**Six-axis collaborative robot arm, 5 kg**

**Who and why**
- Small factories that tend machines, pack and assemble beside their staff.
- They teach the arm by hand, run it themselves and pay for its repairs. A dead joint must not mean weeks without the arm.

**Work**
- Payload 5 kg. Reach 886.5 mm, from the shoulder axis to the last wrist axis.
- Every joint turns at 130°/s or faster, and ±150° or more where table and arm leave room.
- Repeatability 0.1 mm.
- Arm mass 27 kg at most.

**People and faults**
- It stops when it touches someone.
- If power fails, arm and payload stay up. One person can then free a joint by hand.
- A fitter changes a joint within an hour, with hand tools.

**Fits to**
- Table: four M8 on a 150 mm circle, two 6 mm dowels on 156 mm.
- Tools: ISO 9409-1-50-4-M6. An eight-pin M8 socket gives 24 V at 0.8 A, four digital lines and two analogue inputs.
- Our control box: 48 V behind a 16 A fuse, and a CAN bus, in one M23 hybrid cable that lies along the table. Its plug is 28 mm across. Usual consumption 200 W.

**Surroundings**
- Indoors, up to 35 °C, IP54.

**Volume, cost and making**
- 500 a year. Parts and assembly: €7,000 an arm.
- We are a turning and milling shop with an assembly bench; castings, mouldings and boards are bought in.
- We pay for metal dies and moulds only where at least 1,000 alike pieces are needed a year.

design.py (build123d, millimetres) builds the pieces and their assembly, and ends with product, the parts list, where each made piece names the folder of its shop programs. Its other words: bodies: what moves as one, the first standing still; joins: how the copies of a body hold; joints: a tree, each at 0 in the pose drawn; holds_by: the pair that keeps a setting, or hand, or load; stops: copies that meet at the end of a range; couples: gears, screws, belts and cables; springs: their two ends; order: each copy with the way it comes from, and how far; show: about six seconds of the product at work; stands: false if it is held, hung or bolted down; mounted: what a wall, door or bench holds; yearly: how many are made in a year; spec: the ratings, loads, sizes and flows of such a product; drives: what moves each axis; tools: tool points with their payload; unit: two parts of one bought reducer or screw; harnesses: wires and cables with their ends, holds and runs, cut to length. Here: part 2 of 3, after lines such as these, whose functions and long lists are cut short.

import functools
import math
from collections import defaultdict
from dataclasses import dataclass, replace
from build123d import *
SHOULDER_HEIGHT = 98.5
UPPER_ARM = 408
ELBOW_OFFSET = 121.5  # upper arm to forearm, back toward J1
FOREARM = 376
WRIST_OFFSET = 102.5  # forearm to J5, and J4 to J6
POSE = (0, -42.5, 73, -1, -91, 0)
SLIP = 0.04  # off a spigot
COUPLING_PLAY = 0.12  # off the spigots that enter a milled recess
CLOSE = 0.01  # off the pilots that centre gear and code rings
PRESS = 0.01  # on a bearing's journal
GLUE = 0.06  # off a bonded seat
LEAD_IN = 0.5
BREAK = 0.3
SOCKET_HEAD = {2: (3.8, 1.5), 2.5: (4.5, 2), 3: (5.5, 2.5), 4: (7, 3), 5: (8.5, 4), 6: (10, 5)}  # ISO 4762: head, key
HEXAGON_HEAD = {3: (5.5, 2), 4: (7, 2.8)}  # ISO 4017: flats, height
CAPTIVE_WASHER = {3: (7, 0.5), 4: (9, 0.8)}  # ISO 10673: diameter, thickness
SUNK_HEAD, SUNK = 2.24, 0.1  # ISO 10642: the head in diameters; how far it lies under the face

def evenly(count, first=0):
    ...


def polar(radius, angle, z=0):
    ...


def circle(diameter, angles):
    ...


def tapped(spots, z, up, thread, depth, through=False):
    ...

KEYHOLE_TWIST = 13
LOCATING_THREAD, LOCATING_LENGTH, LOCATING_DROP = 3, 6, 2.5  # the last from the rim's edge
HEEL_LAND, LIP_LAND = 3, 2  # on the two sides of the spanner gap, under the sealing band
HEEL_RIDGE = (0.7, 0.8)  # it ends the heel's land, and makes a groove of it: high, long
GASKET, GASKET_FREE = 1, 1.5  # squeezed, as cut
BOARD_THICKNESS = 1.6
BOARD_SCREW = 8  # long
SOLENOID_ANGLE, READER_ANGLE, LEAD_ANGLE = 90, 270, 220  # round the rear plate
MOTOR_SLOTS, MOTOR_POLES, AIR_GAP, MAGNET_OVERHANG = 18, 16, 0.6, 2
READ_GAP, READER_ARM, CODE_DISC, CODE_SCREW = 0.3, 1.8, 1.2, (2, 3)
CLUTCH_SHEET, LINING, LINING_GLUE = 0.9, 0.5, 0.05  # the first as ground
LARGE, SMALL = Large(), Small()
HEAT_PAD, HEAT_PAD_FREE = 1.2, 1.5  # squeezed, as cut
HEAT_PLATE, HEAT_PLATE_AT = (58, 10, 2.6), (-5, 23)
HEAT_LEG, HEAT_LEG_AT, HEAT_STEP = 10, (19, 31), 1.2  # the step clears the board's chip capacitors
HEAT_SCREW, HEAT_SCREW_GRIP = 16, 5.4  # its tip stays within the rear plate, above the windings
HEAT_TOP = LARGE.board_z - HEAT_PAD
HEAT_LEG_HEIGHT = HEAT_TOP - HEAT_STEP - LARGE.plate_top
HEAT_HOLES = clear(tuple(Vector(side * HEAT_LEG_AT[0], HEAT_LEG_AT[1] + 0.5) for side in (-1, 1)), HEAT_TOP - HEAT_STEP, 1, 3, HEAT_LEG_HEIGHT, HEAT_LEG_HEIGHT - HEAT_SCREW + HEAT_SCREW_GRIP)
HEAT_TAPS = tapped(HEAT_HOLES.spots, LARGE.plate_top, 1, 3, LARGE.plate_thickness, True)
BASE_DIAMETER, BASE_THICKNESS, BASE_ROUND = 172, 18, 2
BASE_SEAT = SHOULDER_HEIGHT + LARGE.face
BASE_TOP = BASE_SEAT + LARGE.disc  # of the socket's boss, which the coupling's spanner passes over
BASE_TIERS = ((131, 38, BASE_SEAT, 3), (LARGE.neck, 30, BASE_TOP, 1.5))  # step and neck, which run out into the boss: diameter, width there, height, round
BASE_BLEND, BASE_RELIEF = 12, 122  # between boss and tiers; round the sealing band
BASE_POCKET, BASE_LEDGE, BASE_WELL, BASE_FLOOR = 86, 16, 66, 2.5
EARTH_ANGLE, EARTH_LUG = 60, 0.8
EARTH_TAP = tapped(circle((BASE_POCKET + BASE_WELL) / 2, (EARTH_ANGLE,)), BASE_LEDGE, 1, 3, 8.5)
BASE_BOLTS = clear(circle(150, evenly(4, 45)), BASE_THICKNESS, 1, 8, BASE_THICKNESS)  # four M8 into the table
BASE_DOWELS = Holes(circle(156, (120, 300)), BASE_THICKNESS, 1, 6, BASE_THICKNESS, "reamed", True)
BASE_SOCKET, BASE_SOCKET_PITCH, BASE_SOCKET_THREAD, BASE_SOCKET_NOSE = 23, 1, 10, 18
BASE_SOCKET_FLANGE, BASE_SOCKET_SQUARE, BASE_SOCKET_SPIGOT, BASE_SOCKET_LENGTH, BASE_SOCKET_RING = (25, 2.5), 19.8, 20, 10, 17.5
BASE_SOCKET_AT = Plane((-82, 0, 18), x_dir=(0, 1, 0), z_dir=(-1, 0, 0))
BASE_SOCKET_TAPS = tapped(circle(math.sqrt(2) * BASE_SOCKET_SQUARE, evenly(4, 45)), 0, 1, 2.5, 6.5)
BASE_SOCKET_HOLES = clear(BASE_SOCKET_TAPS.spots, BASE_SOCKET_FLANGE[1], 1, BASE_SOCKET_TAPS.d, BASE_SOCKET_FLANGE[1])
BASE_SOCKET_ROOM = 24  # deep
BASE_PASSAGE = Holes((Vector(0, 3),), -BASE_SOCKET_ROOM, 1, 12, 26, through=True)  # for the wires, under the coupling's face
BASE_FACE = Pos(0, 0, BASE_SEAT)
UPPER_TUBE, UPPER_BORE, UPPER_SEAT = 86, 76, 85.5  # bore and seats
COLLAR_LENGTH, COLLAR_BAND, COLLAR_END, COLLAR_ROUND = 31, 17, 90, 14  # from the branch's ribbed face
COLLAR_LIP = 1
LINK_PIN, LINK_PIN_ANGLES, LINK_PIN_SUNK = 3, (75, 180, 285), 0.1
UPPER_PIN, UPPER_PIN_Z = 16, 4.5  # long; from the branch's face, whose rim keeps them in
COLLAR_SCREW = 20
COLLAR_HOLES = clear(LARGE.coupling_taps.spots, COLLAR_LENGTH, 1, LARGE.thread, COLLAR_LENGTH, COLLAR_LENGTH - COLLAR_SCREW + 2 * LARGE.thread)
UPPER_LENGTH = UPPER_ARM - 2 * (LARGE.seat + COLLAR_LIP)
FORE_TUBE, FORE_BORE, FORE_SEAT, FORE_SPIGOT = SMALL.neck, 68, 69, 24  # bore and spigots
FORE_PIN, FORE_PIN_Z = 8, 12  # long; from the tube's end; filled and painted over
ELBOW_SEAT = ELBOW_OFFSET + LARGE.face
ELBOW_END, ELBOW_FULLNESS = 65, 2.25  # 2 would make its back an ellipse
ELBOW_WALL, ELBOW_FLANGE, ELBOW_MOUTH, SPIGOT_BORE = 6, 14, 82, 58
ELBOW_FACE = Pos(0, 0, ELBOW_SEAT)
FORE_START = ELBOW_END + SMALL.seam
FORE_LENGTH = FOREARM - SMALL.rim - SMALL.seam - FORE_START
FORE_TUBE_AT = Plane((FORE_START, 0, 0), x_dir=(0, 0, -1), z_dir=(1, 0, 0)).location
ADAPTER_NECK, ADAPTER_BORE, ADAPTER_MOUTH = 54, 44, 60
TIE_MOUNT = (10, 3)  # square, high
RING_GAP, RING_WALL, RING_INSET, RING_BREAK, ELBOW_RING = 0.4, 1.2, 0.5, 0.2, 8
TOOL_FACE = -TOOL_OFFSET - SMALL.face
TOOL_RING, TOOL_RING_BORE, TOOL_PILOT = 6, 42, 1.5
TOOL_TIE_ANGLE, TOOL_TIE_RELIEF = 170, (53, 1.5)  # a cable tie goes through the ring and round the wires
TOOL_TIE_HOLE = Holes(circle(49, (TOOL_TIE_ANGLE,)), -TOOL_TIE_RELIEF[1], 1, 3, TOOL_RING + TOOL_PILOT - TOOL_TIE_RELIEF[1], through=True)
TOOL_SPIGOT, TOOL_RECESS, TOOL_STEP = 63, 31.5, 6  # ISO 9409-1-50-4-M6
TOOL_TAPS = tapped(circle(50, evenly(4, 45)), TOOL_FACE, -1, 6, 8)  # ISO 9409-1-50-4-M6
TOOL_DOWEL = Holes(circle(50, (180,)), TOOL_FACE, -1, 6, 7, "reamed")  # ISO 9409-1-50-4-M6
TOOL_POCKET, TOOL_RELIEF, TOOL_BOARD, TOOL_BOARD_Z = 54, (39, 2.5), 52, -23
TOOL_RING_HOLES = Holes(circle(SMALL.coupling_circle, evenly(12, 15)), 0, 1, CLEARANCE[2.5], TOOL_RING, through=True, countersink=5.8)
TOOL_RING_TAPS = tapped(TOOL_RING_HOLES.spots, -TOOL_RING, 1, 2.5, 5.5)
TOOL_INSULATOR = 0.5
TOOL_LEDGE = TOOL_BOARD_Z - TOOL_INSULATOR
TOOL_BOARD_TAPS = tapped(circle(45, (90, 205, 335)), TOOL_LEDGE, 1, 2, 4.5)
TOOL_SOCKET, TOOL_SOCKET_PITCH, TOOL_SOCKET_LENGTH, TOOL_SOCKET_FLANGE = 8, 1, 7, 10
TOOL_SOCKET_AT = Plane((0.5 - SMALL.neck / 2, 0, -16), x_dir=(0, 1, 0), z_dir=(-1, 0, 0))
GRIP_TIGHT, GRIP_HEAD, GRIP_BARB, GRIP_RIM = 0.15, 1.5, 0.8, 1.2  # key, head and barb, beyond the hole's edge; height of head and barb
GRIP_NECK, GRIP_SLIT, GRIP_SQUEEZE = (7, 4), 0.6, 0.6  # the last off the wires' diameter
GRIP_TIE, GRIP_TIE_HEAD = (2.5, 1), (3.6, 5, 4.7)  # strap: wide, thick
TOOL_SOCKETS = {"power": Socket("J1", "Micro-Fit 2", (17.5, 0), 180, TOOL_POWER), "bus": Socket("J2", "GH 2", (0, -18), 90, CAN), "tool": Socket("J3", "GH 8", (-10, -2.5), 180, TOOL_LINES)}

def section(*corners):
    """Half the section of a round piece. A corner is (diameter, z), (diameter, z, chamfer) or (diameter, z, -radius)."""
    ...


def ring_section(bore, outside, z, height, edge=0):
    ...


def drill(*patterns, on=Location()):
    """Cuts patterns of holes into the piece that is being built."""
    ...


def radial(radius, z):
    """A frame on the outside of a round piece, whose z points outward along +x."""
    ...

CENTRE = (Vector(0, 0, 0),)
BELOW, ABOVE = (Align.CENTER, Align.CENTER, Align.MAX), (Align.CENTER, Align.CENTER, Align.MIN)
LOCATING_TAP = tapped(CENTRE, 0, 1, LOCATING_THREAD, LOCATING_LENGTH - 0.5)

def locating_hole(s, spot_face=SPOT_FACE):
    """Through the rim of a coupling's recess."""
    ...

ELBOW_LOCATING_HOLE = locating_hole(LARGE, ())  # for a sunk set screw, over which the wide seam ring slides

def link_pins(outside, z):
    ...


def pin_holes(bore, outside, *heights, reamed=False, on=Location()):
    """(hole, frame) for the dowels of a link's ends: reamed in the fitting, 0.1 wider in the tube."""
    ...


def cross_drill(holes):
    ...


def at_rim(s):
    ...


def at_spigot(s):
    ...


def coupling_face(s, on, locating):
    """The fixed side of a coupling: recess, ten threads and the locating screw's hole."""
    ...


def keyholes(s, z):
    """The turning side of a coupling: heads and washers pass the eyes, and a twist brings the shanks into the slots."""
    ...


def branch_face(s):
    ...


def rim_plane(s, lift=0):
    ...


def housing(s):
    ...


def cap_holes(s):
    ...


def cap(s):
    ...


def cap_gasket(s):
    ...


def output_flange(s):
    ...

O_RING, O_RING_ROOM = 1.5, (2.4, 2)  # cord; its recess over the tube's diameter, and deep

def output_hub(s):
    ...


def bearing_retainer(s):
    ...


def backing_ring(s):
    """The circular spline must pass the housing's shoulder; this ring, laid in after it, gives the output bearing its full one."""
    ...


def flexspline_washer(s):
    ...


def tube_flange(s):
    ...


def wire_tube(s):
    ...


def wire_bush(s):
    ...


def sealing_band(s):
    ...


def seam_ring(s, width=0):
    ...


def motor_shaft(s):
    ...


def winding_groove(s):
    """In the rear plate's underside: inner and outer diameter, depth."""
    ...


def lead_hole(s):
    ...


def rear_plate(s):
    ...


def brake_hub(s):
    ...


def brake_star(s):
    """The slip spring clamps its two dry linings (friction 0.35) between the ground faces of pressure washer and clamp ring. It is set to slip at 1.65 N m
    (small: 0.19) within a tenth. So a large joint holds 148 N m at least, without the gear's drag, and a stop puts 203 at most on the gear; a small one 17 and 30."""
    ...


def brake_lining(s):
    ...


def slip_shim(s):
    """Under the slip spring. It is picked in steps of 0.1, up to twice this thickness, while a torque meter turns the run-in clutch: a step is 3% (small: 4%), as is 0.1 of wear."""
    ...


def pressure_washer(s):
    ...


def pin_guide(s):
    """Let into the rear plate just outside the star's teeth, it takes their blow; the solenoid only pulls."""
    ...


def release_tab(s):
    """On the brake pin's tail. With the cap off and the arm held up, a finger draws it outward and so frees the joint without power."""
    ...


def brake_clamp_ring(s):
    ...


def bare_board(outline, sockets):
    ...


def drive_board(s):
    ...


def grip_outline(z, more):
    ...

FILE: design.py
def wire_grip(s):
    """Opened at its slit, closed round the wires and pressed into the board, whose oblong hole keeps it from turning.
    A tie squeezes its neck onto both power wires and the CAN pair: twist and pull end here, short of the terminals."""
    (neck, high), top = GRIP_NECK, BOARD_THICKNESS + GRIP_RIM
    with BuildPart() as part:
        extrude(grip_outline(0, GRIP_BARB), -GRIP_RIM, taper=45)
        extrude(grip_outline(0, GRIP_TIGHT), BOARD_THICKNESS)
        extrude(grip_outline(BOARD_THICKNESS, GRIP_HEAD), GRIP_RIM)
        with Locations((0, 0, top)):
            Cylinder(neck / 2, high, align=ABOVE)
            Cylinder((s.bundle - GRIP_SQUEEZE) / 2, 4 * high, mode=Mode.SUBTRACT)
            Box(GRIP_SLIT, neck, 4 * high, align=(Align.CENTER, Align.MAX, Align.CENTER), mode=Mode.SUBTRACT)
    return part.part


def make_heat_bridge():
    """It stands over the brake, under a large board's six transistors, and takes their heat to the rear plate and the housing by 0.27 W/K.
    In a room of 40 C, with the housing at 70, the board comes to 81 C while J2 holds its load level, and to 82 at 12 A."""
    with BuildPart() as part:
        with Locations((*HEAT_PLATE_AT, HEAT_TOP)):
            Box(*HEAT_PLATE, align=BELOW)
        with Locations(*[(side * HEAT_LEG_AT[0], HEAT_LEG_AT[1], LARGE.plate_top) for side in (-1, 1)]):
            Box(HEAT_LEG, HEAT_LEG, HEAT_LEG_HEIGHT, align=ABOVE)
        with Locations((0, HEAT_LEG_AT[1], HEAT_HOLES.z)):
            Box(2 * HEAT_LEG_AT[0], HEAT_LEG, HEAT_PLATE[2] - HEAT_STEP, align=BELOW)
        drill(HEAT_HOLES)
    return part.part


def make_heat_pad():
    with BuildPart() as part:
        Box(*HEAT_PLATE[:2], HEAT_PAD_FREE, align=ABOVE)
    return part.part


# ================================================================ base, links and tool end
def base_section():
    """As turned: at the boss's height all round."""
    rim = BASE_SEAT + LARGE.recess
    return section((0, 0), (BASE_DIAMETER, 0, LEAD_IN), (BASE_DIAMETER, BASE_TOP), (BASE_RELIEF, BASE_TOP), (BASE_RELIEF, rim),
                   (LARGE.spigot, rim, BREAK), (LARGE.spigot, BASE_SEAT), (BASE_POCKET, BASE_SEAT, LEAD_IN), (BASE_POCKET, BASE_LEDGE),
                   (BASE_WELL, BASE_LEDGE, LEAD_IN), (BASE_WELL, BASE_FLOOR), (0, BASE_FLOOR))


def socket_hole_section(thread, pitch, length, flange, reach):
    """Spot face, fine thread and the wires' way to the inside."""
    return section((0, 3), (flange, 3), (flange, 0), (thread, 0), (thread, -length - 2), (thread - pitch, -length - 2), (thread - pitch, -reach), (0, -reach))


TOOL_SOCKET_HOLE = (TOOL_SOCKET, TOOL_SOCKET_PITCH, TOOL_SOCKET_LENGTH, TOOL_SOCKET_FLANGE + 0.5, (SMALL.neck - TOOL_POCKET) / 2 + 0.5)


def make_base():
    with BuildPart() as part:
        revolve(section((0, 0), (BASE_DIAMETER, 0), (BASE_DIAMETER, BASE_THICKNESS, -BASE_ROUND), (0, BASE_THICKNESS)), Axis.Z)
        for diameter, width, height, edge in BASE_TIERS:
            with BuildSketch() as tier:
                Circle(diameter / 2)
                Rectangle(0.6 * BASE_DIAMETER, width, align=(Align.MAX, Align.CENTER))
                fillet(tier.vertices().group_by(Axis.X)[1], BASE_BLEND)
            extrude(amount=height)
            fillet(part.faces().sort_by(Axis.Z)[-1].edges(), edge)
        revolve(base_section(), Axis.Z, mode=Mode.INTERSECT)
        split(bisect_by=BASE_SOCKET_AT, keep=Keep.BOTTOM)
        drill(LARGE.coupling_taps, on=BASE_FACE)
        drill(locating_hole(LARGE), on=BASE_FACE * at_rim(LARGE))
        drill(BASE_BOLTS, BASE_DOWELS, EARTH_TAP)
        with Locations(BASE_SOCKET_AT):
            CounterSinkHole(BASE_SOCKET_SPIGOT / 2, BASE_SOCKET_SPIGOT / 2 + LEAD_IN, BASE_SOCKET_ROOM, 90)
        drill(BASE_SOCKET_TAPS, BASE_PASSAGE, on=BASE_SOCKET_AT.location)
    return part.part


COLLAR_PINS = pin_holes(UPPER_SEAT, LARGE.spigot, UPPER_PIN_Z, reamed=True)
UPPER_TUBE_PINS = pin_holes(UPPER_BORE, UPPER_TUBE, UPPER_PIN_Z - COLLAR_LIP, UPPER_LENGTH + COLLAR_LIP - UPPER_PIN_Z)
ELBOW_PINS = pin_holes(SPIGOT_BORE, FORE_SEAT, FORE_PIN_Z, reamed=True, on=FORE_TUBE_AT)
FORE_TUBE_PINS = pin_holes(FORE_SEAT, FORE_TUBE, FORE_PIN_Z, FORE_LENGTH - FORE_PIN_Z)
ADAPTER_PINS = pin_holes(ADAPTER_MOUTH, FORE_SEAT, SMALL.recess + SMALL.seam + FORE_PIN_Z, reamed=True)


def collar_section():
    spigot, seat = LARGE.spigot - COUPLING_PLAY, UPPER_SEAT
    return section((UPPER_BORE, 0, LEAD_IN), (spigot, 0, LEAD_IN), (spigot, LARGE.recess + 0.2), (LARGE.neck, LARGE.recess + 0.2, BREAK), (LARGE.neck, COLLAR_BAND, -COLLAR_ROUND),
                   (COLLAR_END, COLLAR_LENGTH - 3, -3), (COLLAR_END, COLLAR_LENGTH, BREAK), (seat, COLLAR_LENGTH, LEAD_IN), (seat, COLLAR_LIP), (UPPER_BORE, COLLAR_LIP))


def make_collar():
    with BuildPart() as part:
        revolve(collar_section(), Axis.Z)
        drill(COLLAR_HOLES)
        drill(LOCATING_TAP, on=at_spigot(LARGE))
        cross_drill(COLLAR_PINS)
    return part.part


def upper_arm_tube_section():
    seat, deep = UPPER_SEAT - 2 * GLUE, COLLAR_LENGTH - COLLAR_LIP
    end = [(UPPER_BORE, 0, LEAD_IN), (seat, 0, LEAD_IN), (seat, deep - BREAK), (UPPER_TUBE, deep)]
    return section(*end, *[(d, UPPER_LENGTH - z, *edge) for d, z, *edge in reversed(end)])


def make_upper_arm_tube():
    with BuildPart() as part:
        revolve(upper_arm_tube_section(), Axis.Z)
        cross_drill(UPPER_TUBE_PINS)
    return part.part


@functools.cache
def elbow_bend(wall=0):
    """Round sections that turn through a quarter circle, and shrink from the elbow module's neck to the forearm."""
    with BuildPart() as bend:
        for angle in (0, 30, 60, 90):
            cos, sin = (v ** (2 / ELBOW_FULLNESS) for v in (math.cos(math.radians(angle)), math.sin(math.radians(angle))))
            inner = Vector(ELBOW_END - (ELBOW_END - LARGE.neck / 2) * cos, 0, ELBOW_SEAT - (ELBOW_SEAT - FORE_TUBE / 2) * sin)
            outer = Vector(ELBOW_END - (ELBOW_END + LARGE.neck / 2) * cos, 0, ELBOW_SEAT - (ELBOW_SEAT + FORE_TUBE / 2) * sin)
            across = inner - outer
            thick = wall and wall + ((FORE_TUBE - SPIGOT_BORE) / 2 - wall) * (angle / 90) ** 3
            with BuildSketch(Plane((inner + outer) / 2, x_dir=across, z_dir=across.cross(Vector(0, 1, 0)))):
                Circle(across.length / 2 - thick)
        loft()
    return bend.part


def elbow_room(prints=0):
    with BuildPart() as room:
        add(elbow_bend(ELBOW_WALL))
        split(bisect_by=Plane.XY.offset(ELBOW_SEAT - ELBOW_FLANGE), keep=Keep.BOTTOM)
        fillet(room.faces().sort_by(Axis.Z)[-1].edges(), 3)
        with Locations((0, 0, ELBOW_SEAT - ELBOW_FLANGE - 1)):
            Cylinder(ELBOW_MOUTH / 2, ELBOW_FLANGE + 1 + LARGE.recess + prints, align=ABOVE)
        with BuildSketch(Plane.YZ.offset(ELBOW_END)):
            Circle(SPIGOT_BORE / 2)
        extrude(amount=SMALL.seam + FORE_SPIGOT + prints)
    return room.part


def make_elbow():
    seat, end = FORE_SEAT - 2 * GLUE, FORE_START + FORE_SPIGOT
    with BuildPart() as part:
        add(elbow_bend())
        with Locations(ELBOW_FACE):
            Cylinder(LARGE.neck / 2, LARGE.recess, align=ABOVE)
        revolve(Rot(0, 90, 180) * section((0, ELBOW_END), (SMALL.spigot, ELBOW_END), (SMALL.spigot, FORE_START), (seat, FORE_START), (seat, end, LEAD_IN), (0, end)), Axis.X)
        add(elbow_room(), mode=Mode.SUBTRACT)
        coupling_face(LARGE, ELBOW_FACE, ELBOW_LOCATING_HOLE)
        cross_drill(ELBOW_PINS)
    return part.part


def forearm_tube_section():
    deep = FORE_SPIGOT + 1
    return section((FORE_SEAT, 0, LEAD_IN), (FORE_TUBE, 0, BREAK), (FORE_TUBE, FORE_LENGTH, BREAK), (FORE_SEAT, FORE_LENGTH, LEAD_IN),
                   (FORE_SEAT, FORE_LENGTH - deep), (FORE_BORE, FORE_LENGTH - deep - 0.5), (FORE_BORE, deep + 0.5), (FORE_SEAT, deep))


def make_forearm_tube():
    with BuildPart() as part:
        revolve(forearm_tube_section(), Axis.Z)
        cross_drill(FORE_TUBE_PINS)
    return part.part


ADAPTER_GAP = (SMALL.disc, SMALL.recess + SMALL.seam - HEEL_LAND)  # the spanner gap, from and to


def wrist_adapter_section():
    spigot, seat, shoulder = SMALL.spigot - COUPLING_PLAY, FORE_SEAT - 2 * GLUE, SMALL.recess + SMALL.seam
    gap, groove = ADAPTER_GAP[1], ADAPTER_GAP[1] + HEEL_RIDGE[1]
    return section((ADAPTER_BORE, 0, 1), (spigot, 0, BREAK), (spigot, gap), (SMALL.ridge, gap), (SMALL.ridge, groove), (spigot, groove), (spigot, shoulder), (seat, shoulder),
                   (seat, shoulder + FORE_SPIGOT, LEAD_IN), (ADAPTER_MOUTH, shoulder + FORE_SPIGOT, LEAD_IN), (ADAPTER_MOUTH, shoulder + 5), (ADAPTER_BORE, shoulder + 5, 1))


def make_wrist_adapter():
    with BuildPart() as part:
        revolve(wrist_adapter_section(), Axis.Z)
        revolve(ring_section(ADAPTER_NECK, SMALL.neck, ADAPTER_GAP[0], ADAPTER_GAP[1] - ADAPTER_GAP[0]), Axis.Z, mode=Mode.SUBTRACT)
        keyholes(SMALL, 0)
        cross_drill(ADAPTER_PINS)
    return part.part


TOOL_RING_COUPLING = replace(SMALL.coupling_taps, depth=TOOL_RING, through=True)


def tool_ring_section():
    pilot, low, (relief, deep) = TOOL_POCKET - SLIP, -TOOL_RING - TOOL_PILOT, TOOL_TIE_RELIEF
    return section((TOOL_RING_BORE, low, BREAK), (pilot, low, BREAK), (pilot, -TOOL_RING), (SMALL.neck, -TOOL_RING, BREAK), (SMALL.neck, SMALL.recess),
                   (SMALL.spigot, SMALL.recess, BREAK), (SMALL.spigot, 0), (relief, 0), (relief, -deep), (TOOL_RING_BORE, -deep, LEAD_IN))


def make_tool_ring():
    with BuildPart() as part:
        revolve(tool_ring_section(), Axis.Z)
        drill(TOOL_RING_COUPLING, TOOL_RING_HOLES, TOOL_TIE_HOLE)
        drill(locating_hole(SMALL), on=at_rim(SMALL))
    return part.part


def tool_body_section():
    spigot, step, relief = TOOL_SPIGOT - 0.02, TOOL_FACE + TOOL_STEP, TOOL_BOARD_Z - TOOL_RELIEF[1]
    return section((0, step), (TOOL_RECESS, step), (TOOL_RECESS, TOOL_FACE, LEAD_IN), (spigot, TOOL_FACE, LEAD_IN), (spigot, step), (SMALL.neck, step, -1.5), (SMALL.neck, -TOOL_RING, BREAK),
                   (TOOL_POCKET, -TOOL_RING, LEAD_IN), (TOOL_POCKET, TOOL_LEDGE), (TOOL_RELIEF[0], TOOL_LEDGE), (TOOL_RELIEF[0], relief), (0, relief))


def make_tool_body():
    with BuildPart() as part:
        revolve(tool_body_section(), Axis.Z)
        drill(TOOL_TAPS, TOOL_DOWEL, TOOL_RING_TAPS, TOOL_BOARD_TAPS)
        revolve(TOOL_SOCKET_AT.location * socket_hole_section(*TOOL_SOCKET_HOLE), Axis(TOOL_SOCKET_AT.origin, TOOL_SOCKET_AT.z_dir), mode=Mode.SUBTRACT)
    return part.part


def tool_board_outline():
    with BuildSketch() as outline:
        Circle(TOOL_BOARD / 2)
        with Locations(*TOOL_BOARD_TAPS.spots):
            Circle(TOOL_BOARD_TAPS.d / 2 + 0.1, mode=Mode.SUBTRACT)
    return outline.sketch


def make_tool_board():
    return bare_board(tool_board_outline(), TOOL_SOCKETS)


def make_tool_board_insulator():
    with BuildPart() as part:
        with BuildSketch():
            add(tool_board_outline())
            Circle(TOOL_RELIEF[0] / 2, mode=Mode.SUBTRACT)
        extrude(amount=TOOL_INSULATOR)
    return part.part


def make_elbow_seam_ring():
    return seam_ring(LARGE, ELBOW_RING)


# ================================================================ the two sizes of each module piece
def make_large_housing():
    return housing(LARGE)


def make_large_cap():
    return cap(LARGE)


def make_large_cap_gasket():
    return cap_gasket(LARGE)


def make_large_output_flange():
    return output_flange(LARGE)


def make_large_output_hub():
    return output_hub(LARGE)


def make_large_bearing_retainer():
    return bearing_retainer(LARGE)


def make_large_flexspline_washer():
    return flexspline_washer(LARGE)


def make_large_tube_flange():
    return tube_flange(LARGE)


def make_large_wire_tube():
    return wire_tube(LARGE)


def make_large_wire_bush():
    return wire_bush(LARGE)


def make_large_sealing_band():
    return sealing_band(LARGE)


def make_large_seam_ring():
    return seam_ring(LARGE)


def make_large_motor_shaft():
    return motor_shaft(LARGE)


def make_large_rear_plate():
    return rear_plate(LARGE)


def make_large_brake_hub():
    return brake_hub(LARGE)


def make_large_brake_star():
    return brake_star(LARGE)


def make_large_brake_clamp_ring():
    return brake_clamp_ring(LARGE)


def make_large_brake_lining():
    return brake_lining(LARGE)


def make_large_pressure_washer():
    return pressure_washer(LARGE)


def make_large_slip_shim():
    return slip_shim(LARGE)


def make_large_wire_grip():
    return wire_grip(LARGE)


def make_large_pin_guide():
    return pin_guide(LARGE)


def make_large_release_tab():
    return release_tab(LARGE)


def make_large_backing_ring():
    return backing_ring(LARGE)


def make_large_drive_board():
    return drive_board(LARGE)


def make_small_housing():
    return housing(SMALL)


def make_small_cap():
    return cap(SMALL)


def make_small_cap_gasket():
    return cap_gasket(SMALL)


def make_small_output_flange():
    return output_flange(SMALL)


def make_small_output_hub():
    return output_hub(SMALL)


def make_small_bearing_retainer():
    return bearing_retainer(SMALL)


def make_small_flexspline_washer():
    return flexspline_washer(SMALL)


def make_small_tube_flange():
    return tube_flange(SMALL)


def make_small_wire_tube():
    return wire_tube(SMALL)


def make_small_wire_bush():
    return wire_bush(SMALL)


def make_small_sealing_band():
    return sealing_band(SMALL)


def make_small_seam_ring():
    return seam_ring(SMALL)


def make_small_motor_shaft():
    return motor_shaft(SMALL)


def make_small_rear_plate():
    return rear_plate(SMALL)


def make_small_brake_hub():
    return brake_hub(SMALL)


def make_small_brake_star():
    return brake_star(SMALL)


def make_small_brake_clamp_ring():
    return brake_clamp_ring(SMALL)


def make_small_brake_lining():
    return brake_lining(SMALL)


def make_small_pressure_washer():
    return pressure_washer(SMALL)


def make_small_slip_shim():
    return slip_shim(SMALL)


def make_small_wire_grip():
    return wire_grip(SMALL)


def make_small_pin_guide():
    return pin_guide(SMALL)


def make_small_release_tab():
    return release_tab(SMALL)


def make_small_drive_board():
    return drive_board(SMALL)


# ================================================================ bought parts
def revolved(half):
    with BuildPart() as part:
        revolve(half, Axis.Z)
    return part.part


def roller_bearing_outer_ring(s):
    (_, outside, width), z, track = s.roller, s.roller_z, s.roller_circle + 0.5
    vee = 0.27 * width
    return revolved(section((track, z), (outside, z, 0.6), (outside, z + width, 0.6), (track, z + width), (track, z + width / 2 + vee), (track + 2 * vee, z + width / 2), (track, z + width / 2 - vee)))


def roller_bearing_inner_ring(s):
    (bore, _, width), z, track = s.roller, s.roller_z, s.roller_circle - 0.5
    vee = 0.27 * width + 0.25
    return revolved(section((track, z), (bore, z, 0.6), (bore, z + width, 0.6), (track, z + width), (track, z + width / 2 + vee), (track + 2 * vee, z + width / 2), (track, z + width / 2 - vee)))


def ball_track(land, width):
    """Corners of a section, going up."""
    return (land, 0.3 * width), (land - 0.2 * width, 0.5 * width), (land, 0.7 * width)


def ball_bearing_inner_ring(bore, outside, width):
    land = bore + 0.32 * (outside - bore)
    return revolved(section((bore, 0, BREAK), (land, 0), *ball_track(land, width), (land, width), (bore, width, BREAK)))


def ball_bearing_outer_ring(bore, outside, width):
    lip, land = bore + 0.32 * (outside - bore) + 0.1, outside - 0.32 * (outside - bore)
    return revolved(section((lip, BREAK), (land, BREAK), (land, 0), (outside, 0, BREAK), (outside, width, BREAK), (land, width), (land, width - BREAK), (lip, width - BREAK), *ball_track(lip, width)[::-1]))


def lip_seal(shaft, outside, width):
    # Its open side, toward the grease, is up. Lip and rim have their fitted sizes
    return revolved(section((shaft + 1, 0), (outside, 0), (outside, width, BREAK), (outside - 1.4, width), (outside - 1.4, 0.8), (shaft + 2, 0.8), (shaft + 1.2, width - 0.4), (shaft, width - 0.4), (shaft, width - 1.2)))


def wave_spring(bore, outside, z, spring):
    swing = (spring.height - spring.thick) / 2
    edge = lambda d: Edge.make_spline([polar(d / 2, a, z + swing * (1 + math.cos(math.radians(spring.waves * a)))) for a in evenly(12 * spring.waves)], periodic=True)
    with BuildPart() as part:
        extrude(Face.make_surface_from_curves(edge(bore), edge(outside)), spring.thick, dir=(0, 0, 1))
    return part.part


def wave_washer(s):
    """It preloads the motor's bearings by more than the wave generator's thrust at peak torque."""
    return wave_spring(s.rear_bearing[1] - 4.4, s.rear_bearing[1] - 0.4, s.plate_z + s.rear_bearing[2], s.preload)


def slip_spring(s):
    return wave_spring(s.brake_spigot + 0.4, s.brake, s.slip_z + s.shim, s.slip)


def o_ring(bore):
    with BuildPart() as part:
        Torus((bore + O_RING) / 2, O_RING / 2)
    return part.part


def circular_spline(s):
    with BuildPart() as part:
        revolve(ring_section(s.pitch_circle + 0.1, s.spline - 0.02, s.spline_z, s.spline_width, BREAK), Axis.Z)
        drill(s.spline_holes)
    return part.part


def flexspline(s):
    teeth, wall, (bore, boss, height) = s.pitch_circle - 0.2, 0.015 * s.pitch_circle, s.boss
    low = s.cup_z + 0.6
    with BuildPart() as part:
        revolve(section((bore, s.cup_z, BREAK), (boss, s.cup_z), (boss, low), (teeth - wall, low, -3 * wall), (teeth - wall, s.spline_z - wall), (teeth, s.spline_z), (teeth, s.shaft_z),
                        (teeth - 3 * wall, s.shaft_z), (teeth - 3 * wall, low + wall, -2 * wall), (boss, low + wall), (boss, s.cup_z + height), (bore, s.cup_z + height)), Axis.Z)
        drill(s.cup_holes)
    return part.part


def wave_generator(s):
    ball, track, width = 0.07 * s.pitch_circle, 0.82 * s.pitch_circle, s.shaft_z - s.spline_z
    with BuildPart() as part:
        revolve(ring_section(s.tube_seal[1], 0.955 * s.pitch_circle - 0.3, s.spline_z, width, BREAK), Axis.Z)
        revolve(ring_section(track - 1.1 * ball, track + 1.1 * ball, s.spline_z, width / 2), Axis.Z, mode=Mode.SUBTRACT)
        with Locations((0, 0, s.spline_z + width / 2)), PolarLocations(track / 2, 23):
            Sphere(ball / 2)
        drill(s.cam_holes)
    return part.part


def motor_stator(s):
    with BuildPart() as part:
        with BuildSketch(Plane.XY.offset(s.stack_z)):
            Circle(s.stator / 2)
            Circle(s.stator_bore / 2, mode=Mode.SUBTRACT)
            with PolarLocations(s.stator_bore / 2, MOTOR_SLOTS):
                Rectangle(2.4, 1.2, mode=Mode.SUBTRACT)
        extrude(amount=s.stack)
    return part.part


def motor_windings(s):
    with BuildPart() as part:
        for z in (s.stack_z - s.end_winding, s.stack_z + s.stack):
            revolve(ring_section(*s.winding, z, s.end_winding, 0.25 * s.end_winding), Axis.Z)
        with Locations((0, 0, s.stack_z - s.end_winding), (0, 0, s.winding_top)), PolarLocations(s.lead_radius, MOTOR_SLOTS, 180 / MOTOR_SLOTS):
            Box(s.winding[1] - s.winding[0], 0.8, 1.4 * s.end_winding, mode=Mode.SUBTRACT)  # between the coils
    return part.part


def motor_rotor(s):
    outside = s.stator_bore / 2 - AIR_GAP
    with BuildPart() as part:
        with BuildSketch(Plane.XY.offset(s.stack_z - MAGNET_OVERHANG)):
            Circle(outside)
            Circle(s.rotor_bore / 2, mode=Mode.SUBTRACT)
            with PolarLocations(outside, MOTOR_POLES):
                Rectangle(outside - s.rotor_bore / 2, 0.5, mode=Mode.SUBTRACT)  # between the magnets
        extrude(amount=s.stack + 2 * MAGNET_OVERHANG)
    return part.part


def motor_code_ring(s):
    """Centred on the shaft's end, its track faces up. It closes the position loop."""
    with BuildPart() as part:
        revolve(ring_section(s.rear_bearing[0] + PRESS + CLOSE, s.brake, s.code_z, s.code_ring), Axis.Z)
        drill(s.code_holes)
    return part.part


def code_screw_at(s):
    return Rot(0, 0, 180) * radial(s.code_hub / 2, s.code_screw_z)


def output_code_ring(s):
    """Its hub stands clear of the motor shaft and the tube bearing, and its track faces down. At switch-on it tells in which turn (3.6 degrees of the joint) the motor stands."""
    bore, low, top = s.tube_bearing[0], s.shaft_top + BREAK, s.disc_z + CODE_DISC
    with BuildPart() as part:
        revolve(section((bore, low), (s.code_hub, low), (s.code_hub, s.disc_z), (s.brake, s.disc_z), (s.brake, top), (bore, top)), Axis.Z)
        drill(tapped(CENTRE, 0, 1, CODE_SCREW[0], CODE_SCREW[1] + LEAD_IN, True), on=code_screw_at(s))
    return part.part


def mounting_ears(holes):
    thick = holes.depth
    with BuildSketch(Plane.XY.offset(holes.z - thick)) as ears:
        with Locations((holes.spots[0].X, 0)):
            SlotCenterToCenter(2 * holes.spots[0].Y, holes.d + 2.4, rotation=90)
    extrude(ears.sketch, thick)
    drill(holes)


def encoder_head(s):
    """Its arm reaches between the two rings, with a sensor on each side."""
    (length, width), x, arm, tip = s.reader, s.reader_holes.spots[0].X, s.code_top + READ_GAP, s.brake_circle / 2
    with BuildPart() as part:
        with BuildSketch(Plane.XZ):
            Polygon((x - length / 2, s.plate_top), (x + length / 2, s.plate_top), (x + length / 2, arm + READER_ARM), (tip, arm + READER_ARM), (tip, arm), (x - length / 2, arm), align=None)
        extrude(amount=width / 2, both=True)
        mounting_ears(s.reader_holes)
    return part.part


def along_pin(s):
    return radial(0, s.pin_z)


def brake_solenoid(s):
    (length, width, height), x = s.solenoid, s.solenoid_x
    with BuildPart() as part:
        with Locations((x, 0, s.plate_top)):
            Box(length, width, height, align=(Align.MIN, Align.CENTER, Align.MIN))
        fillet(part.edges().filter_by(Axis.X).group_by(Axis.Z)[-1], 1.5)
        mounting_ears(s.solenoid_holes)
        steps = ((s.pin + 0.3, x, x + 1), (s.pin + 2.2, x + 1, s.spring_x), (s.rod + 1.2, s.spring_x, x + length - 1), (s.rod + 0.2, x + length - 1, x + length))
        bore = section((0, x), *[(d, end) for d, *ends in steps for end in ends], (0, x + length))
        revolve(along_pin(s) * bore, Axis((0, 0, s.pin_z), (1, 0, 0)), mode=Mode.SUBTRACT)
    return part.part


def brake_pin(s):
    pin, plunger, step, end = s.pin - SLIP, s.pin + 2, s.solenoid_x + 1 + s.stroke, s.tab_x + s.tab[0]
    return revolved(section((0, s.pin_tip), (pin, s.pin_tip, BREAK), (pin, step), (plunger, step), (plunger, s.spring_x), (s.rod, s.spring_x),
                            (s.rod, s.tab_x), (s.brake_thread, s.tab_x), (s.brake_thread, end), (0, end)))


def brake_spring(s):
    return revolved(ring_section(s.rod + 0.4, s.rod + 1, 0, s.spring))


def standoff(thread, length):
    """Hexagon spacer, with its stud below z = 0."""
    with BuildPart() as part:
        with BuildSketch():
            RegularPolygon(thread / 2 + 1.25, 6, major_radius=False, rotation=30)
        extrude(amount=length)
        Cylinder(thread / 2, 6, align=BELOW)
        with Locations((0, 0, length)):
            Cylinder(thread / 2, 8, align=BELOW, mode=Mode.SUBTRACT)
    return part.part


def key_socket(flats, z, depth):
    with BuildSketch(Plane.XY.offset(z)) as hexagon:
        RegularPolygon(flats / 2, 6, major_radius=False)
    extrude(hexagon.sketch, -depth, mode=Mode.SUBTRACT)


def socket_screw(thread, length):
    head, key = SOCKET_HEAD[thread]
    with BuildPart() as part:
        revolve(section((0, -length), (thread, -length, 0.12 * thread), (thread, 0), (head, 0), (head, thread, 0.1 * thread), (0, thread)), Axis.Z)
        key_socket(key, thread, 0.55 * thread)
    return part.part


def countersunk_screw(thread, length):
    with BuildPart() as part:
        revolve(section((0, -length), (thread, -length, 0.1 * thread), (thread, -0.62 * thread), (SUNK_HEAD * thread, 0), (0, 0)), Axis.Z)
        key_socket(0.6 * thread, 0, 0.44 * thread)
    return part.part


def set_screw(thread, length):
    with BuildPart() as part:
        revolve(section((0, -length), (thread, -length, 0.12 * thread), (thread, 0), (0, 0)), Axis.Z)
        key_socket(thread / 2, 0, 0.4 * length)
    return part.part


def dowel_pin(diameter, length):
    return revolved(section((0, 0), (diameter, 0, BREAK), (diameter, length, BREAK), (0, length)))


def hexagon_screw(thread, length):
    (flats, height), (washer, thick) = HEXAGON_HEAD[thread], CAPTIVE_WASHER[thread]
    with BuildPart() as part:
        with BuildSketch(Plane.XY.offset(thick)):
            RegularPolygon(flats / 2, 6, major_radius=False)
        extrude(amount=height)
        revolve(section((0, thick - length), (thread, thick - length, 0.12 * thread), (thread, 0), (washer, 0), (washer, thick), (0, thick)), Axis.Z)
    return part.part

def make_grip_tie():
    (wide, thick), bore = GRIP_TIE, GRIP_NECK[0] - GRIP_SQUEEZE
    with BuildPart() as part:
        revolve(ring_section(bore, bore + 2 * thick, -wide / 2, wide), Axis.Z)
        with Locations((GRIP_NECK[0] / 2, 0)):
            Box(*GRIP_TIE_HEAD, align=(Align.MIN, Align.CENTER, Align.CENTER))
    return part.part


def lead_bush(s):
    hole, length = lead_hole(s).d, s.plate_thickness - winding_groove(s)[2]
    return revolved(section((hole - 1, -length), (hole, -length, 0.2), (hole, 0), (hole + 1.5, 0), (hole + 1.5, 1), (hole - 1, 1, -LEAD_IN)))


def make_tie_mount():
    """The bundle lies along x on its bridge."""
    side, height = TIE_MOUNT
    with BuildPart() as part:
        Box(side, side, 1, align=ABOVE)
        Box(6, 3.5, height, align=ABOVE)
        with Locations((0, 0, 1)):
            Box(3, side, 1.2, align=ABOVE, mode=Mode.SUBTRACT)
    return part.part


SOCKET_FLANGE = 2
TOOL_SOCKET_NOSE = 7
BASE_INSERT = 15.5
# 1 is plus and 3 its return; A and B take the cable's screened pair, and the shell its screen. On one circle
POWER_PINS, DATA_PINS = dict(zip(("1", "PE", "3", "4"), circle(10, (180, 240, 300, 0)))), dict(zip("ABCD", circle(10, (45, 75, 105, 135))))


def make_base_socket():
    (side, thick), spigot, nose, back = BASE_SOCKET_FLANGE, BASE_SOCKET_SPIGOT - 0.1, BASE_SOCKET_NOSE, -BASE_SOCKET_LENGTH
    with BuildPart() as part:
        with BuildSketch():
            RectangleRounded(side, side, thick)
            Circle(BASE_INSERT / 2, mode=Mode.SUBTRACT)
        extrude(amount=thick)
        revolve(section((BASE_INSERT, back), (spigot, back, LEAD_IN), (spigot, 0), (BASE_SOCKET - 1, 0), (BASE_SOCKET - 1, nose - BASE_SOCKET_THREAD), (BASE_SOCKET, nose - BASE_SOCKET_THREAD),
                        (BASE_SOCKET, nose, LEAD_IN), (BASE_SOCKET_SPIGOT, nose, BREAK), (BASE_SOCKET_SPIGOT, thick), (BASE_INSERT, thick)), Axis.Z)
        revolve(ring_section(BASE_SOCKET_SPIGOT - O_RING_ROOM[0], side, (back - O_RING_ROOM[1]) / 2, O_RING_ROOM[1]), Axis.Z, mode=Mode.SUBTRACT)
        drill(BASE_SOCKET_HOLES)
    return part.part


def make_base_socket_insert():
    with BuildPart() as part:
        with Locations((0, 0, -BASE_SOCKET_LENGTH)):
            Cylinder(BASE_INSERT / 2, BASE_SOCKET_LENGTH + BASE_SOCKET_FLANGE[1], align=ABOVE)
        for pins, d in ((POWER_PINS, 2), (DATA_PINS, 1)):
            with Locations(*pins.values()):
                Cylinder(d / 2, BASE_SOCKET_NOSE - 4, align=ABOVE)
    return part.part


def make_tool_socket():
    """M8 panel plug with eight pins."""
    nose = SOCKET_FLANGE + TOOL_SOCKET_NOSE
    with BuildPart() as part:
        revolve(section((0, -TOOL_SOCKET_LENGTH), (TOOL_SOCKET, -TOOL_SOCKET_LENGTH, LEAD_IN), (TOOL_SOCKET, 0), (TOOL_SOCKET_FLANGE, 0), (TOOL_SOCKET_FLANGE, SOCKET_FLANGE),
                        (TOOL_SOCKET, SOCKET_FLANGE), (TOOL_SOCKET, nose, LEAD_IN), (TOOL_SOCKET - 2, nose), (TOOL_SOCKET - 2, SOCKET_FLANGE), (0, SOCKET_FLANGE)), Axis.Z)
        with Locations(*circle(3.8, evenly(7)), *CENTRE):
            Cylinder(0.3, nose - 2, align=ABOVE)
    return part.part


def make_tool_socket_cap():
    with BuildPart() as part:
        revolve(section((TOOL_SOCKET, 0), (TOOL_SOCKET_FLANGE, 0), (TOOL_SOCKET_FLANGE, TOOL_SOCKET_NOSE + 2, LEAD_IN), (0, TOOL_SOCKET_NOSE + 2), (0, TOOL_SOCKET_NOSE + 1), (TOOL_SOCKET, TOOL_SOCKET_NOSE + 1)), Axis.Z)
        with PolarLocations(TOOL_SOCKET_FLANGE / 2, 20):  # knurl
            Box(0.4, 0.4, 4 * TOOL_SOCKET_NOSE, rotation=(0, 0, 45), mode=Mode.SUBTRACT)
    return part.part


# ================================================================ the chain of frames
def toward(origin, x, z):
    return Plane(origin, x_dir=x, z_dir=z).location


def output_on(face, s):
    """The frame of a module's output parts, from the coupling face that they are screwed to."""
    return face * Pos(0, 0, -s.face)


J1 = Pos(0, 0, SHOULDER_HEIGHT) * Rot(0, 0, POSE[0])
J2 = output_on(J1 * branch_face(LARGE), LARGE) * Rot(0, 0, POSE[1])
J3 = J2 * Pos(UPPER_ARM, 0, 0) * Rot(0, 0, 180)
FORE = J3 * Rot(0, 0, 180 + POSE[2]) * Pos(0, 0, -ELBOW_OFFSET)
J4 = FORE * toward((FOREARM, 0, 0), (-1, 0, 0), (0, 0, -1))
NEXT_WRIST = toward((0, 0, -WRIST_OFFSET), (0, 0, 1), (1, 0, 0))
J5 = J4 * Rot(0, 0, -POSE[3]) * NEXT_WRIST
J6 = J5 * Rot(0, 0, -POSE[4]) * NEXT_WRIST
TOOL = J6 * Rot(0, 0, 180 - POSE[5]) * Pos(0, 0, SMALL.face)

PLACES, BODIES, JOINS = defaultdict(list), defaultdict(list, base=[]), []


def put(piece, body, *places):
    """Notes copies of a piece on a body, and gives their names."""
    names = [f"{piece}-{len(PLACES[piece]) + k + 1}" for k in range(len(places))]
    PLACES[piece] += places
    BODIES[body] += names
    return names


def join(how, *pairs):
    JOINS.extend([a[0], b[0], how] for a, b in pairs)


def point(frame, *at):
    return [round(v, 4) for v in (frame * Pos(*at)).position]


def way(frame, *along):
    return [round(v, 7) for v in (frame * Pos(*along)).position - frame.position]


def step(copies, frame, along, travel):
    return {"put": copies, "from": way(frame, *along), "travel": travel}


def group(name, *steps):
    return {"group": name, "steps": list(steps)}


UP, DOWN, OUT, BACK = (0, 0, 1), (0, 0, -1), (1, 0, 0), (-1, 0, 0)


# All screws but the caps' go in with thread locker; those of gear and output bearing are of class 12.9, and have 2 d of thread in the heat-treated housing.
def screws(holes, thread, length, body, frame, travel=40):
    """The step that puts a socket screw into each of these holes."""
    return step(put(f"Socket screw M{thread}x{length}", body, *[frame * at for at in holes.seats]), frame, (0, 0, holes.up), travel)


def sunk_screws(holes, thread, length, body, frame):
    return step(put(f"Countersunk screw M{thread}x{length}", body, *[frame * at * Pos(0, 0, -SUNK) for at in holes.mouths]), frame, UP, 20)


def grub_screw(thread, length, body, frame, travel=14):
    return step(put(f"Set screw M{thread}x{length}", body, frame), frame, UP, travel)


def pinned(piece, length, body, fitting, frame, outside, z):
    """The steps that press three dowels into one end of a link while its glue is wet."""
    places = [frame * at * Pos(0, 0, -length - LINK_PIN_SUNK) for at in link_pins(outside, z)]
    pins = [put(piece, body, place) for place in places]
    join("press", *[(pin, fitting) for pin in pins])
    return [step(pin, place, UP, length + 5) for pin, place in zip(pins, places)]


def coupling_screws(s, body, face):
    return step(put(f"Coupling screw M{s.thread}x{s.coupling_screw}", body, *[face * Pos(0, 0, s.disc) * at for at in s.coupling_taps.mouths]), face, UP, 30)


def collar_screws(face):
    """Five from each side of the tube, then along it into their pockets. A long ball-ended key tightens them."""
    names = screws(COLLAR_HOLES, LARGE.thread, COLLAR_SCREW, "upper arm", face)["put"]
    return [{"put": row, "path": [way(face, 0, 0, 45), way(face, 0, side * 60, 0)]} for row, side in ((names[:5], 1), (names[5:], -1))]


def locating_screw(s, body, face):
    return screws(locating_hole(s), LOCATING_THREAD, LOCATING_LENGTH, body, face * at_rim(s), 12)


class Seam:
    """Band and ring, which reach from the frame's z = 0 upward. The ring waits below the gap, the wide one at the elbow above it."""

    def __init__(m, s, body, frame, wide=False):
        near, far = RING_INSET + s.ring, RING_INSET  # of the ring's chamfered edge, which goes over the band first
        m.band = put(f"{s.name} sealing band", body, frame)
        m.ring = put("Elbow seam ring", body, frame * Pos(0, 0, far)) if wide else put(f"{s.name} seam ring", body, frame * Pos(0, 0, near) * Rot(180, 0, 0))
        join("press", (m.ring, m.band))
        m.parked = {m.ring[0]: way(frame, 0, 0, s.seam - LIP_LAND - far if wide else -near)}
        m.band_on, m.ring_on = step(m.band, frame, UP, 45), step(m.ring, frame, UP, 45)


def coupled(name, face, side, seam, locating):
    """A bayonet: the group comes along the axis from that side of the face, is twisted home and located. With the seam ring pushed back, its screws are tightened
    through the open gap. Only then is the band, which hung loose round the link, stretched open and let into the gap, and the ring slid over it."""
    twist = {"at": point(face, 0, 0, 0), "axis": way(face, *UP), "angle": -side * KEYHOLE_TWIST}
    return [{**step(["@" + name], face, (0, 0, side), 40), "turn": twist}, locating, {"put": seam.band, "in_place": "opened", "aside": seam.parked}]


class JointModule:
    """One module in its place: its copies, their joins and the order in which they go together."""

    def __init__(j, name, s, at, face, case, output, sense, feeds=None):
        """feeds: the size of the modules beyond, where that is another."""
        j.name, j.s, j.at, j.out, j.case, j.output, j.sense = name, s, at, output_on(face, s), case, output, sense
        j.feeds, j.seam = feeds or s, Seam(s, case, at * Pos(0, 0, s.edge) * Rot(180, 0, 0), wide=bool(feeds))
        rotor, pin = f"{name} rotor", f"{name} brake pin"
        fixed = lambda piece, place=Location(): put(f"{s.name} {piece}", case, at * place)
        fast = lambda piece, place=Location(): put(f"{s.name} {piece}", rotor, at * place)
        slow = lambda piece, place=Location(): put(f"{s.name} {piece}", output, j.out * place)
        behind = lambda copies: step(copies, at, UP, s.barrel)
        ahead = lambda copies: step(copies, at, DOWN, 1.5 * s.barrel)
        solenoid_at, reader_at = Rot(0, 0, SOLENOID_ANGLE), Rot(0, 0, READER_ANGLE)
        j.pin_at = at * solenoid_at * along_pin(s)

        j.housing, j.stator, j.windings, plate = fixed("housing"), fixed("motor stator"), fixed("motor windings"), fixed("rear plate")
        shaft, j.rotor, j.cam, in_shaft = fast("motor shaft"), fast("motor rotor"), fast("wave generator"), Pos(0, 0, s.shaft_top - s.tube_bearing[2])
        steady = fast("tube bearing outer ring", in_shaft) + slow("tube bearing inner ring", in_shaft)
        front = fast("front bearing inner ring", Pos(0, 0, s.front_z)) + fixed("front bearing outer ring", Pos(0, 0, s.front_z))
        rear = fast("rear bearing inner ring", Pos(0, 0, s.plate_z)) + fixed("rear bearing outer ring", Pos(0, 0, s.plate_z))
        hub, j.cup, j.flange, tube = slow("output hub"), slow("flexspline"), slow("output flange"), slow("wire tube")
        roller = slow("roller bearing inner ring") + fixed("roller bearing outer ring")
        dowel = slow("dowel pin", Pos(*s.hub_dowel.spots[0]) * Pos(0, 0, s.hub_z - s.dowel[1] / 2))
        retainer, output_seal, tube_seal = fixed("bearing retainer"), fixed("output seal", Pos(0, 0, s.retainer_z)), fast("tube seal", Pos(0, 0, s.spline_z + s.tube_seal[2]) * Rot(180, 0, 0))
        star, linings = fast("brake star"), [fast("brake lining", Pos(0, 0, z)) for z in (s.lining_z, s.clamp_z - LINING)]
        tab, short = put(f"{s.name} release tab", pin, j.pin_at * Pos(0, 0, s.tab_x)), 2 * s.brake_thread + 2
        j.solenoid, j.pin = fixed("brake solenoid", solenoid_at), put(f"{s.name} brake pin", pin, j.pin_at)
        j.spring = fixed("brake spring", solenoid_at * along_pin(s) * Pos(0, 0, s.spring_x))
        j.reader, j.board = fixed("encoder head", reader_at), fixed("drive board", Pos(0, 0, s.board_z))
        bush, j.grip = slow("wire bush", Pos(0, 0, s.tube_ends[0]) * Rot(180, 0, 0)), put(f"{j.feeds.name} wire grip", case, at * Pos(0, 0, s.board_z))
        standing = lambda piece, diameter, angles: put(f"{s.name} {piece}", case, *[at * Rot(0, 0, a) * Pos(diameter / 2, 0, s.plate_top) for a in angles])
        tube_foot, j.tie_at = slow("tube flange"), at * toward((s.wire_pocket[1], 0, s.wire_pocket[0] / 2), UP, OUT)
        j.tie_mount, grommet = put("Tie mount", case, j.tie_at), fixed("lead bush", lead_hole(s).mouths[0])
        join("glue", (j.tie_mount, j.housing), (j.stator, j.housing), (tube_foot, tube), (j.rotor, shaft), (bush, tube), *[(lining, star) for lining in linings])
        join("press", (grommet, plate), (front, shaft), (rear, shaft), (steady, shaft), (j.grip, j.board), (roller, hub), (dowel, hub), (output_seal, retainer), (tube_seal, j.cam))
        j.grip_tie = put("Grip tie", case, at * Rot(0, 0, 90) * Pos(0, 0, s.board_top + GRIP_RIM + GRIP_TIE_HEAD[2] / 2))
        join("tie", (j.grip_tie, j.grip))
        cooling = []
        if s is LARGE:
            bridge, pad = put("Heat bridge", case, at), put("Heat pad", case, at * Pos(*HEAT_PLATE_AT, HEAT_TOP))
            join("glue", (pad, bridge))
            cooling = [behind(bridge), screws(HEAT_HOLES, HEAT_TAPS.d, HEAT_SCREW, case, at), behind(pad)]

        j.steps = [
            {"put": j.housing}, behind(j.stator + j.windings),
            # The rotor slides in on a mandrel that stands in the circular spline's seat, which keeps the magnets off the stator.
            group(rotor, {"put": shaft}, behind(steady), behind(j.rotor), ahead(front), behind(rear)), behind(["@" + rotor]),
            behind(fixed("wave washer")), behind(plate), screws(s.plate_holes, s.thread, 4 * s.thread - 4, case, at), behind(grommet),
            ahead(fixed("circular spline")), screws(s.spline_holes, s.thread, s.spline_screw, case, at, s.barrel),
            ahead(j.cam), screws(s.cam_holes, s.cam_thread, s.cam_screw, rotor, at, s.barrel), ahead(tube_seal),
            group(f"{name} output", {"put": hub}, ahead(dowel), ahead(roller), behind(j.cup), behind(slow("flexspline washer")), screws(s.cup_holes, s.cup_thread, s.cup_screw, output, j.out, 50)),
            *([ahead(fixed("backing ring"))] if s.backing else []),
            ahead([f"@{name} output"]), ahead(retainer), screws(s.retainer_holes, s.retainer_thread, s.retainer_screw, case, at), ahead(output_seal),
            ahead(slow("O-ring", Pos(0, 0, s.hub_z + O_RING_ROOM[1] / 2))), j.seam.ring_on,
            ahead(j.flange), screws(s.flange_holes, s.hub_thread, s.flange_screw, output, j.out),
            group(f"{name} wire tube", {"put": tube}, ahead(tube_foot)), ahead([f"@{name} wire tube"]), screws(s.tube_holes, s.brake_thread, short, output, j.out), ahead(bush),
            behind(fast("brake hub")), grub_screw(*s.set_screw, rotor, at * radial(s.flat + s.set_screw[1], s.set_screw_z)),
            # A sleeve centres the clutch and presses it home while its screws go in.
            behind(fast("slip shim")), behind(fast("slip spring")), behind(fast("pressure washer")),
            group(f"{name} star", {"put": star}, ahead(linings[0]), behind(linings[1])), behind([f"@{name} star"]),
            behind(fast("brake clamp ring")), behind(fast("motor code ring")), sunk_screws(s.code_holes, s.brake_thread, short, rotor, at),
            behind(j.reader), screws(s.reader_holes, s.brake_thread, short, case, at * reader_at),
            # The output ring slides down onto a feeler of READ_GAP that lies on the head, and is locked there.
            behind(put(f"{s.name} output code ring", output, at)), grub_screw(*CODE_SCREW, output, at * code_screw_at(s), s.brake / 2),
            group(f"{name} brake", {"put": j.solenoid + j.pin + j.spring}, step(tab, j.pin_at, UP, 10), step(fixed("pin guide", solenoid_at), j.pin_at, DOWN, 15)), behind([f"@{name} brake"]),
            screws(s.guide_holes, s.brake_thread, s.guide_screw, case, at * solenoid_at), screws(s.solenoid_holes, s.brake_thread, short, case, at * solenoid_at), *cooling,
            behind(standing("board spacer", s.spacer_circle, s.spacer_angles)), behind(j.board), screws(replace(s.spacer_taps, z=s.board_top), s.spacer_thread, BOARD_SCREW, case, at),
            behind(standing("cap post", s.post_circle, s.post_angles)), step(j.tie_mount, at, OUT, 40)]
        j.closing = [step(j.grip, at, UP, 10), {"put": j.grip_tie, "in_place": "tied"},
                     behind(fixed("cap gasket", rim_plane(s, (GASKET - GASKET_FREE) / 2).location)), behind(fixed("cap")),
                     step(put("Cap screw M3x8", case, *[at * seat for seat in cap_holes(s).seats]), at, UP, 20)]


JOINTS = base, shoulder, elbow, wrist_1, wrist_2, wrist_3 = (
    JointModule("J1", LARGE, J1, BASE_FACE, "shoulder", "base", 1),
    JointModule("J2", LARGE, J2, J1 * branch_face(LARGE), "upper arm", "shoulder", 1),
    JointModule("J3", LARGE, J3, FORE * ELBOW_FACE, "upper arm", "forearm", 1, SMALL),
    JointModule("J4", SMALL, J4, J5 * branch_face(SMALL), "forearm", "wrist 1", -1),
    JointModule("J5", SMALL, J5, J6 * branch_face(SMALL), "wrist 1", "wrist 2", -1),
    JointModule("J6", SMALL, J6, TOOL, "wrist 2", "tool", -1))
LINKS = ("base", "shoulder", "upper arm", "forearm", "wrist 1", "wrist 2", "tool")
BRANCH = {j: j.at * branch_face(j.s) for j in JOINTS}

# ---------------------------------------------------------------- what lies between the modules
base_plate = put("Base", "base", Location())
BASE_PORT = BASE_SOCKET_AT.location
base_socket = put("Base socket", "base", BASE_PORT) + put("Base socket insert", "base", BASE_PORT)
BASE_TIE = Pos(-25, 0, BASE_FLOOR)
base_tie_mount = put("Tie mount", "base", BASE_TIE)
earth_screw = screws(replace(EARTH_TAP, z=BASE_LEDGE + EARTH_LUG), EARTH_TAP.d, 8, "base", Location())
lower_collar, upper_collar = (put("Collar", "upper arm", BRANCH[j]) for j in (shoulder, elbow))
upper_tube = put("Upper arm tube", "upper arm", BRANCH[shoulder] * Pos(0, 0, COLLAR_LIP))
bend, fore_tube, adapter = put("Elbow", "forearm", FORE), put("Forearm tube", "forearm", FORE * FORE_TUBE_AT), put("Wrist adapter", "forearm", BRANCH[wrist_1])
tool_body, tool_ring, tool_board = put("Tool body", "tool", TOOL), put("Tool ring", "tool", TOOL), put("Tool board", "tool", TOOL * Pos(0, 0, TOOL_BOARD_Z))
TOOL_PORT = TOOL * TOOL_SOCKET_AT.location
tool_socket = put("Tool socket", "tool", TOOL_PORT)
join("press", (base_socket[1:], base_socket))
join("glue", (base_tie_mount, base_plate), (upper_tube, lower_collar), (upper_tube, upper_collar), (fore_tube, bend), (fore_tube, adapter))

ELBOW_COUPLING = FORE * ELBOW_FACE
elbow_seam, wrist_seam = (Seam(SMALL, "forearm", FORE * radial(x, 0)) for x in (ELBOW_END, FORE_START + FORE_LENGTH))

ORDER = [
    {"put": base_plate}, group("inlet", {"put": base_socket}, step(put("Base socket O-ring", "base", BASE_PORT * Pos(0, 0, -BASE_SOCKET_LENGTH / 2)), BASE_PORT, DOWN, 15)),
    step(["@inlet"], BASE_PORT, UP, 30), screws(BASE_SOCKET_HOLES, BASE_SOCKET_TAPS.d, 8, "base", BASE_PORT),
    step(base_tie_mount, BASE_TIE, UP, 40), earth_screw, coupling_screws(LARGE, "base", BASE_FACE),
    group("J1", *base.steps, coupling_screws(LARGE, "shoulder", BRANCH[base])), *coupled("J1", BASE_FACE, 1, base.seam, locating_screw(LARGE, "base", BASE_FACE)),
    group("J2", *shoulder.steps), *coupled("J2", BRANCH[base], 1, shoulder.seam, locating_screw(LARGE, "shoulder", BRANCH[base])),
    group("upper arm", {"put": upper_tube}, step(lower_collar, BRANCH[shoulder], DOWN, 40), *pinned("Upper arm dowel", UPPER_PIN, "upper arm", lower_collar, BRANCH[shoulder], LARGE.spigot - 1, UPPER_PIN_Z),
          step(upper_collar, BRANCH[elbow], DOWN, 40), *pinned("Upper arm dowel", UPPER_PIN, "upper arm", upper_collar, BRANCH[elbow], LARGE.spigot - 1, UPPER_PIN_Z)),
    step(["@upper arm"], BRANCH[shoulder], UP, 30), *collar_screws(BRANCH[shoulder]), locating_screw(LARGE, "upper arm", BRANCH[shoulder]),
    group("J3", *elbow.steps), step(["@J3"], BRANCH[elbow], DOWN, 30),
    *collar_screws(BRANCH[elbow]), locating_screw(LARGE, "upper arm", BRANCH[elbow]),
    group("forearm", {"put": bend}, coupling_screws(LARGE, "forearm", ELBOW_COUPLING), elbow_seam.band_on, elbow_seam.ring_on,
          step(fore_tube, FORE, OUT, 40), *pinned("Forearm dowel", FORE_PIN, "forearm", bend, FORE * FORE_TUBE_AT, FORE_TUBE, FORE_PIN_Z),
          step(adapter, FORE, OUT, 40), *pinned("Forearm dowel", FORE_PIN, "forearm", adapter, FORE * FORE_TUBE_AT, FORE_TUBE, FORE_LENGTH - FORE_PIN_Z), wrist_seam.ring_on),
    *coupled("forearm", ELBOW_COUPLING, -1, elbow.seam, grub_screw(LOCATING_THREAD, LOCATING_LENGTH, "forearm", ELBOW_COUPLING * at_rim(LARGE) * Pos(0, 0, -SUNK))),
    group("J4", *wrist_1.steps, coupling_screws(SMALL, "forearm", BRANCH[wrist_1])), *coupled("J4", BRANCH[wrist_1], -1, wrist_seam, locating_screw(SMALL, "forearm", BRANCH[wrist_1])),
    group("J5", *wrist_2.steps, coupling_screws(SMALL, "wrist 1", BRANCH[wrist_2])), *coupled("J5", BRANCH[wrist_2], -1, wrist_1.seam, locating_screw(SMALL, "wrist 1", BRANCH[wrist_2])),
    group("J6", *wrist_3.steps, coupling_screws(SMALL, "wrist 2", BRANCH[wrist_3])), *coupled("J6", BRANCH[wrist_3], -1, wrist_2.seam, locating_screw(SMALL, "wrist 2", BRANCH[wrist_3])),
    group("tool end", {"put": tool_body}, step(put("Tool board insulator", "tool", TOOL * Pos(0, 0, TOOL_LEDGE)), TOOL, UP, 30), step(tool_board, TOOL, UP, 30),
          screws(replace(TOOL_BOARD_TAPS, z=TOOL_BOARD_Z + BOARD_THICKNESS), 2, 6, "tool", TOOL),
          step(tool_socket, TOOL_PORT, UP, 20), step(put("Tool socket cap", "tool", TOOL_PORT * Pos(0, 0, SOCKET_FLANGE)), TOOL_PORT, UP, 20), step(tool_ring, TOOL, UP, 20),
          sunk_screws(TOOL_RING_HOLES, 2.5, 10, "tool", TOOL), coupling_screws(SMALL, "tool", TOOL)),
    *coupled("tool end", TOOL, -1, wrist_3.seam, locating_screw(SMALL, "tool", TOOL)),
    *[closing for j in JOINTS for closing in j.closing]]
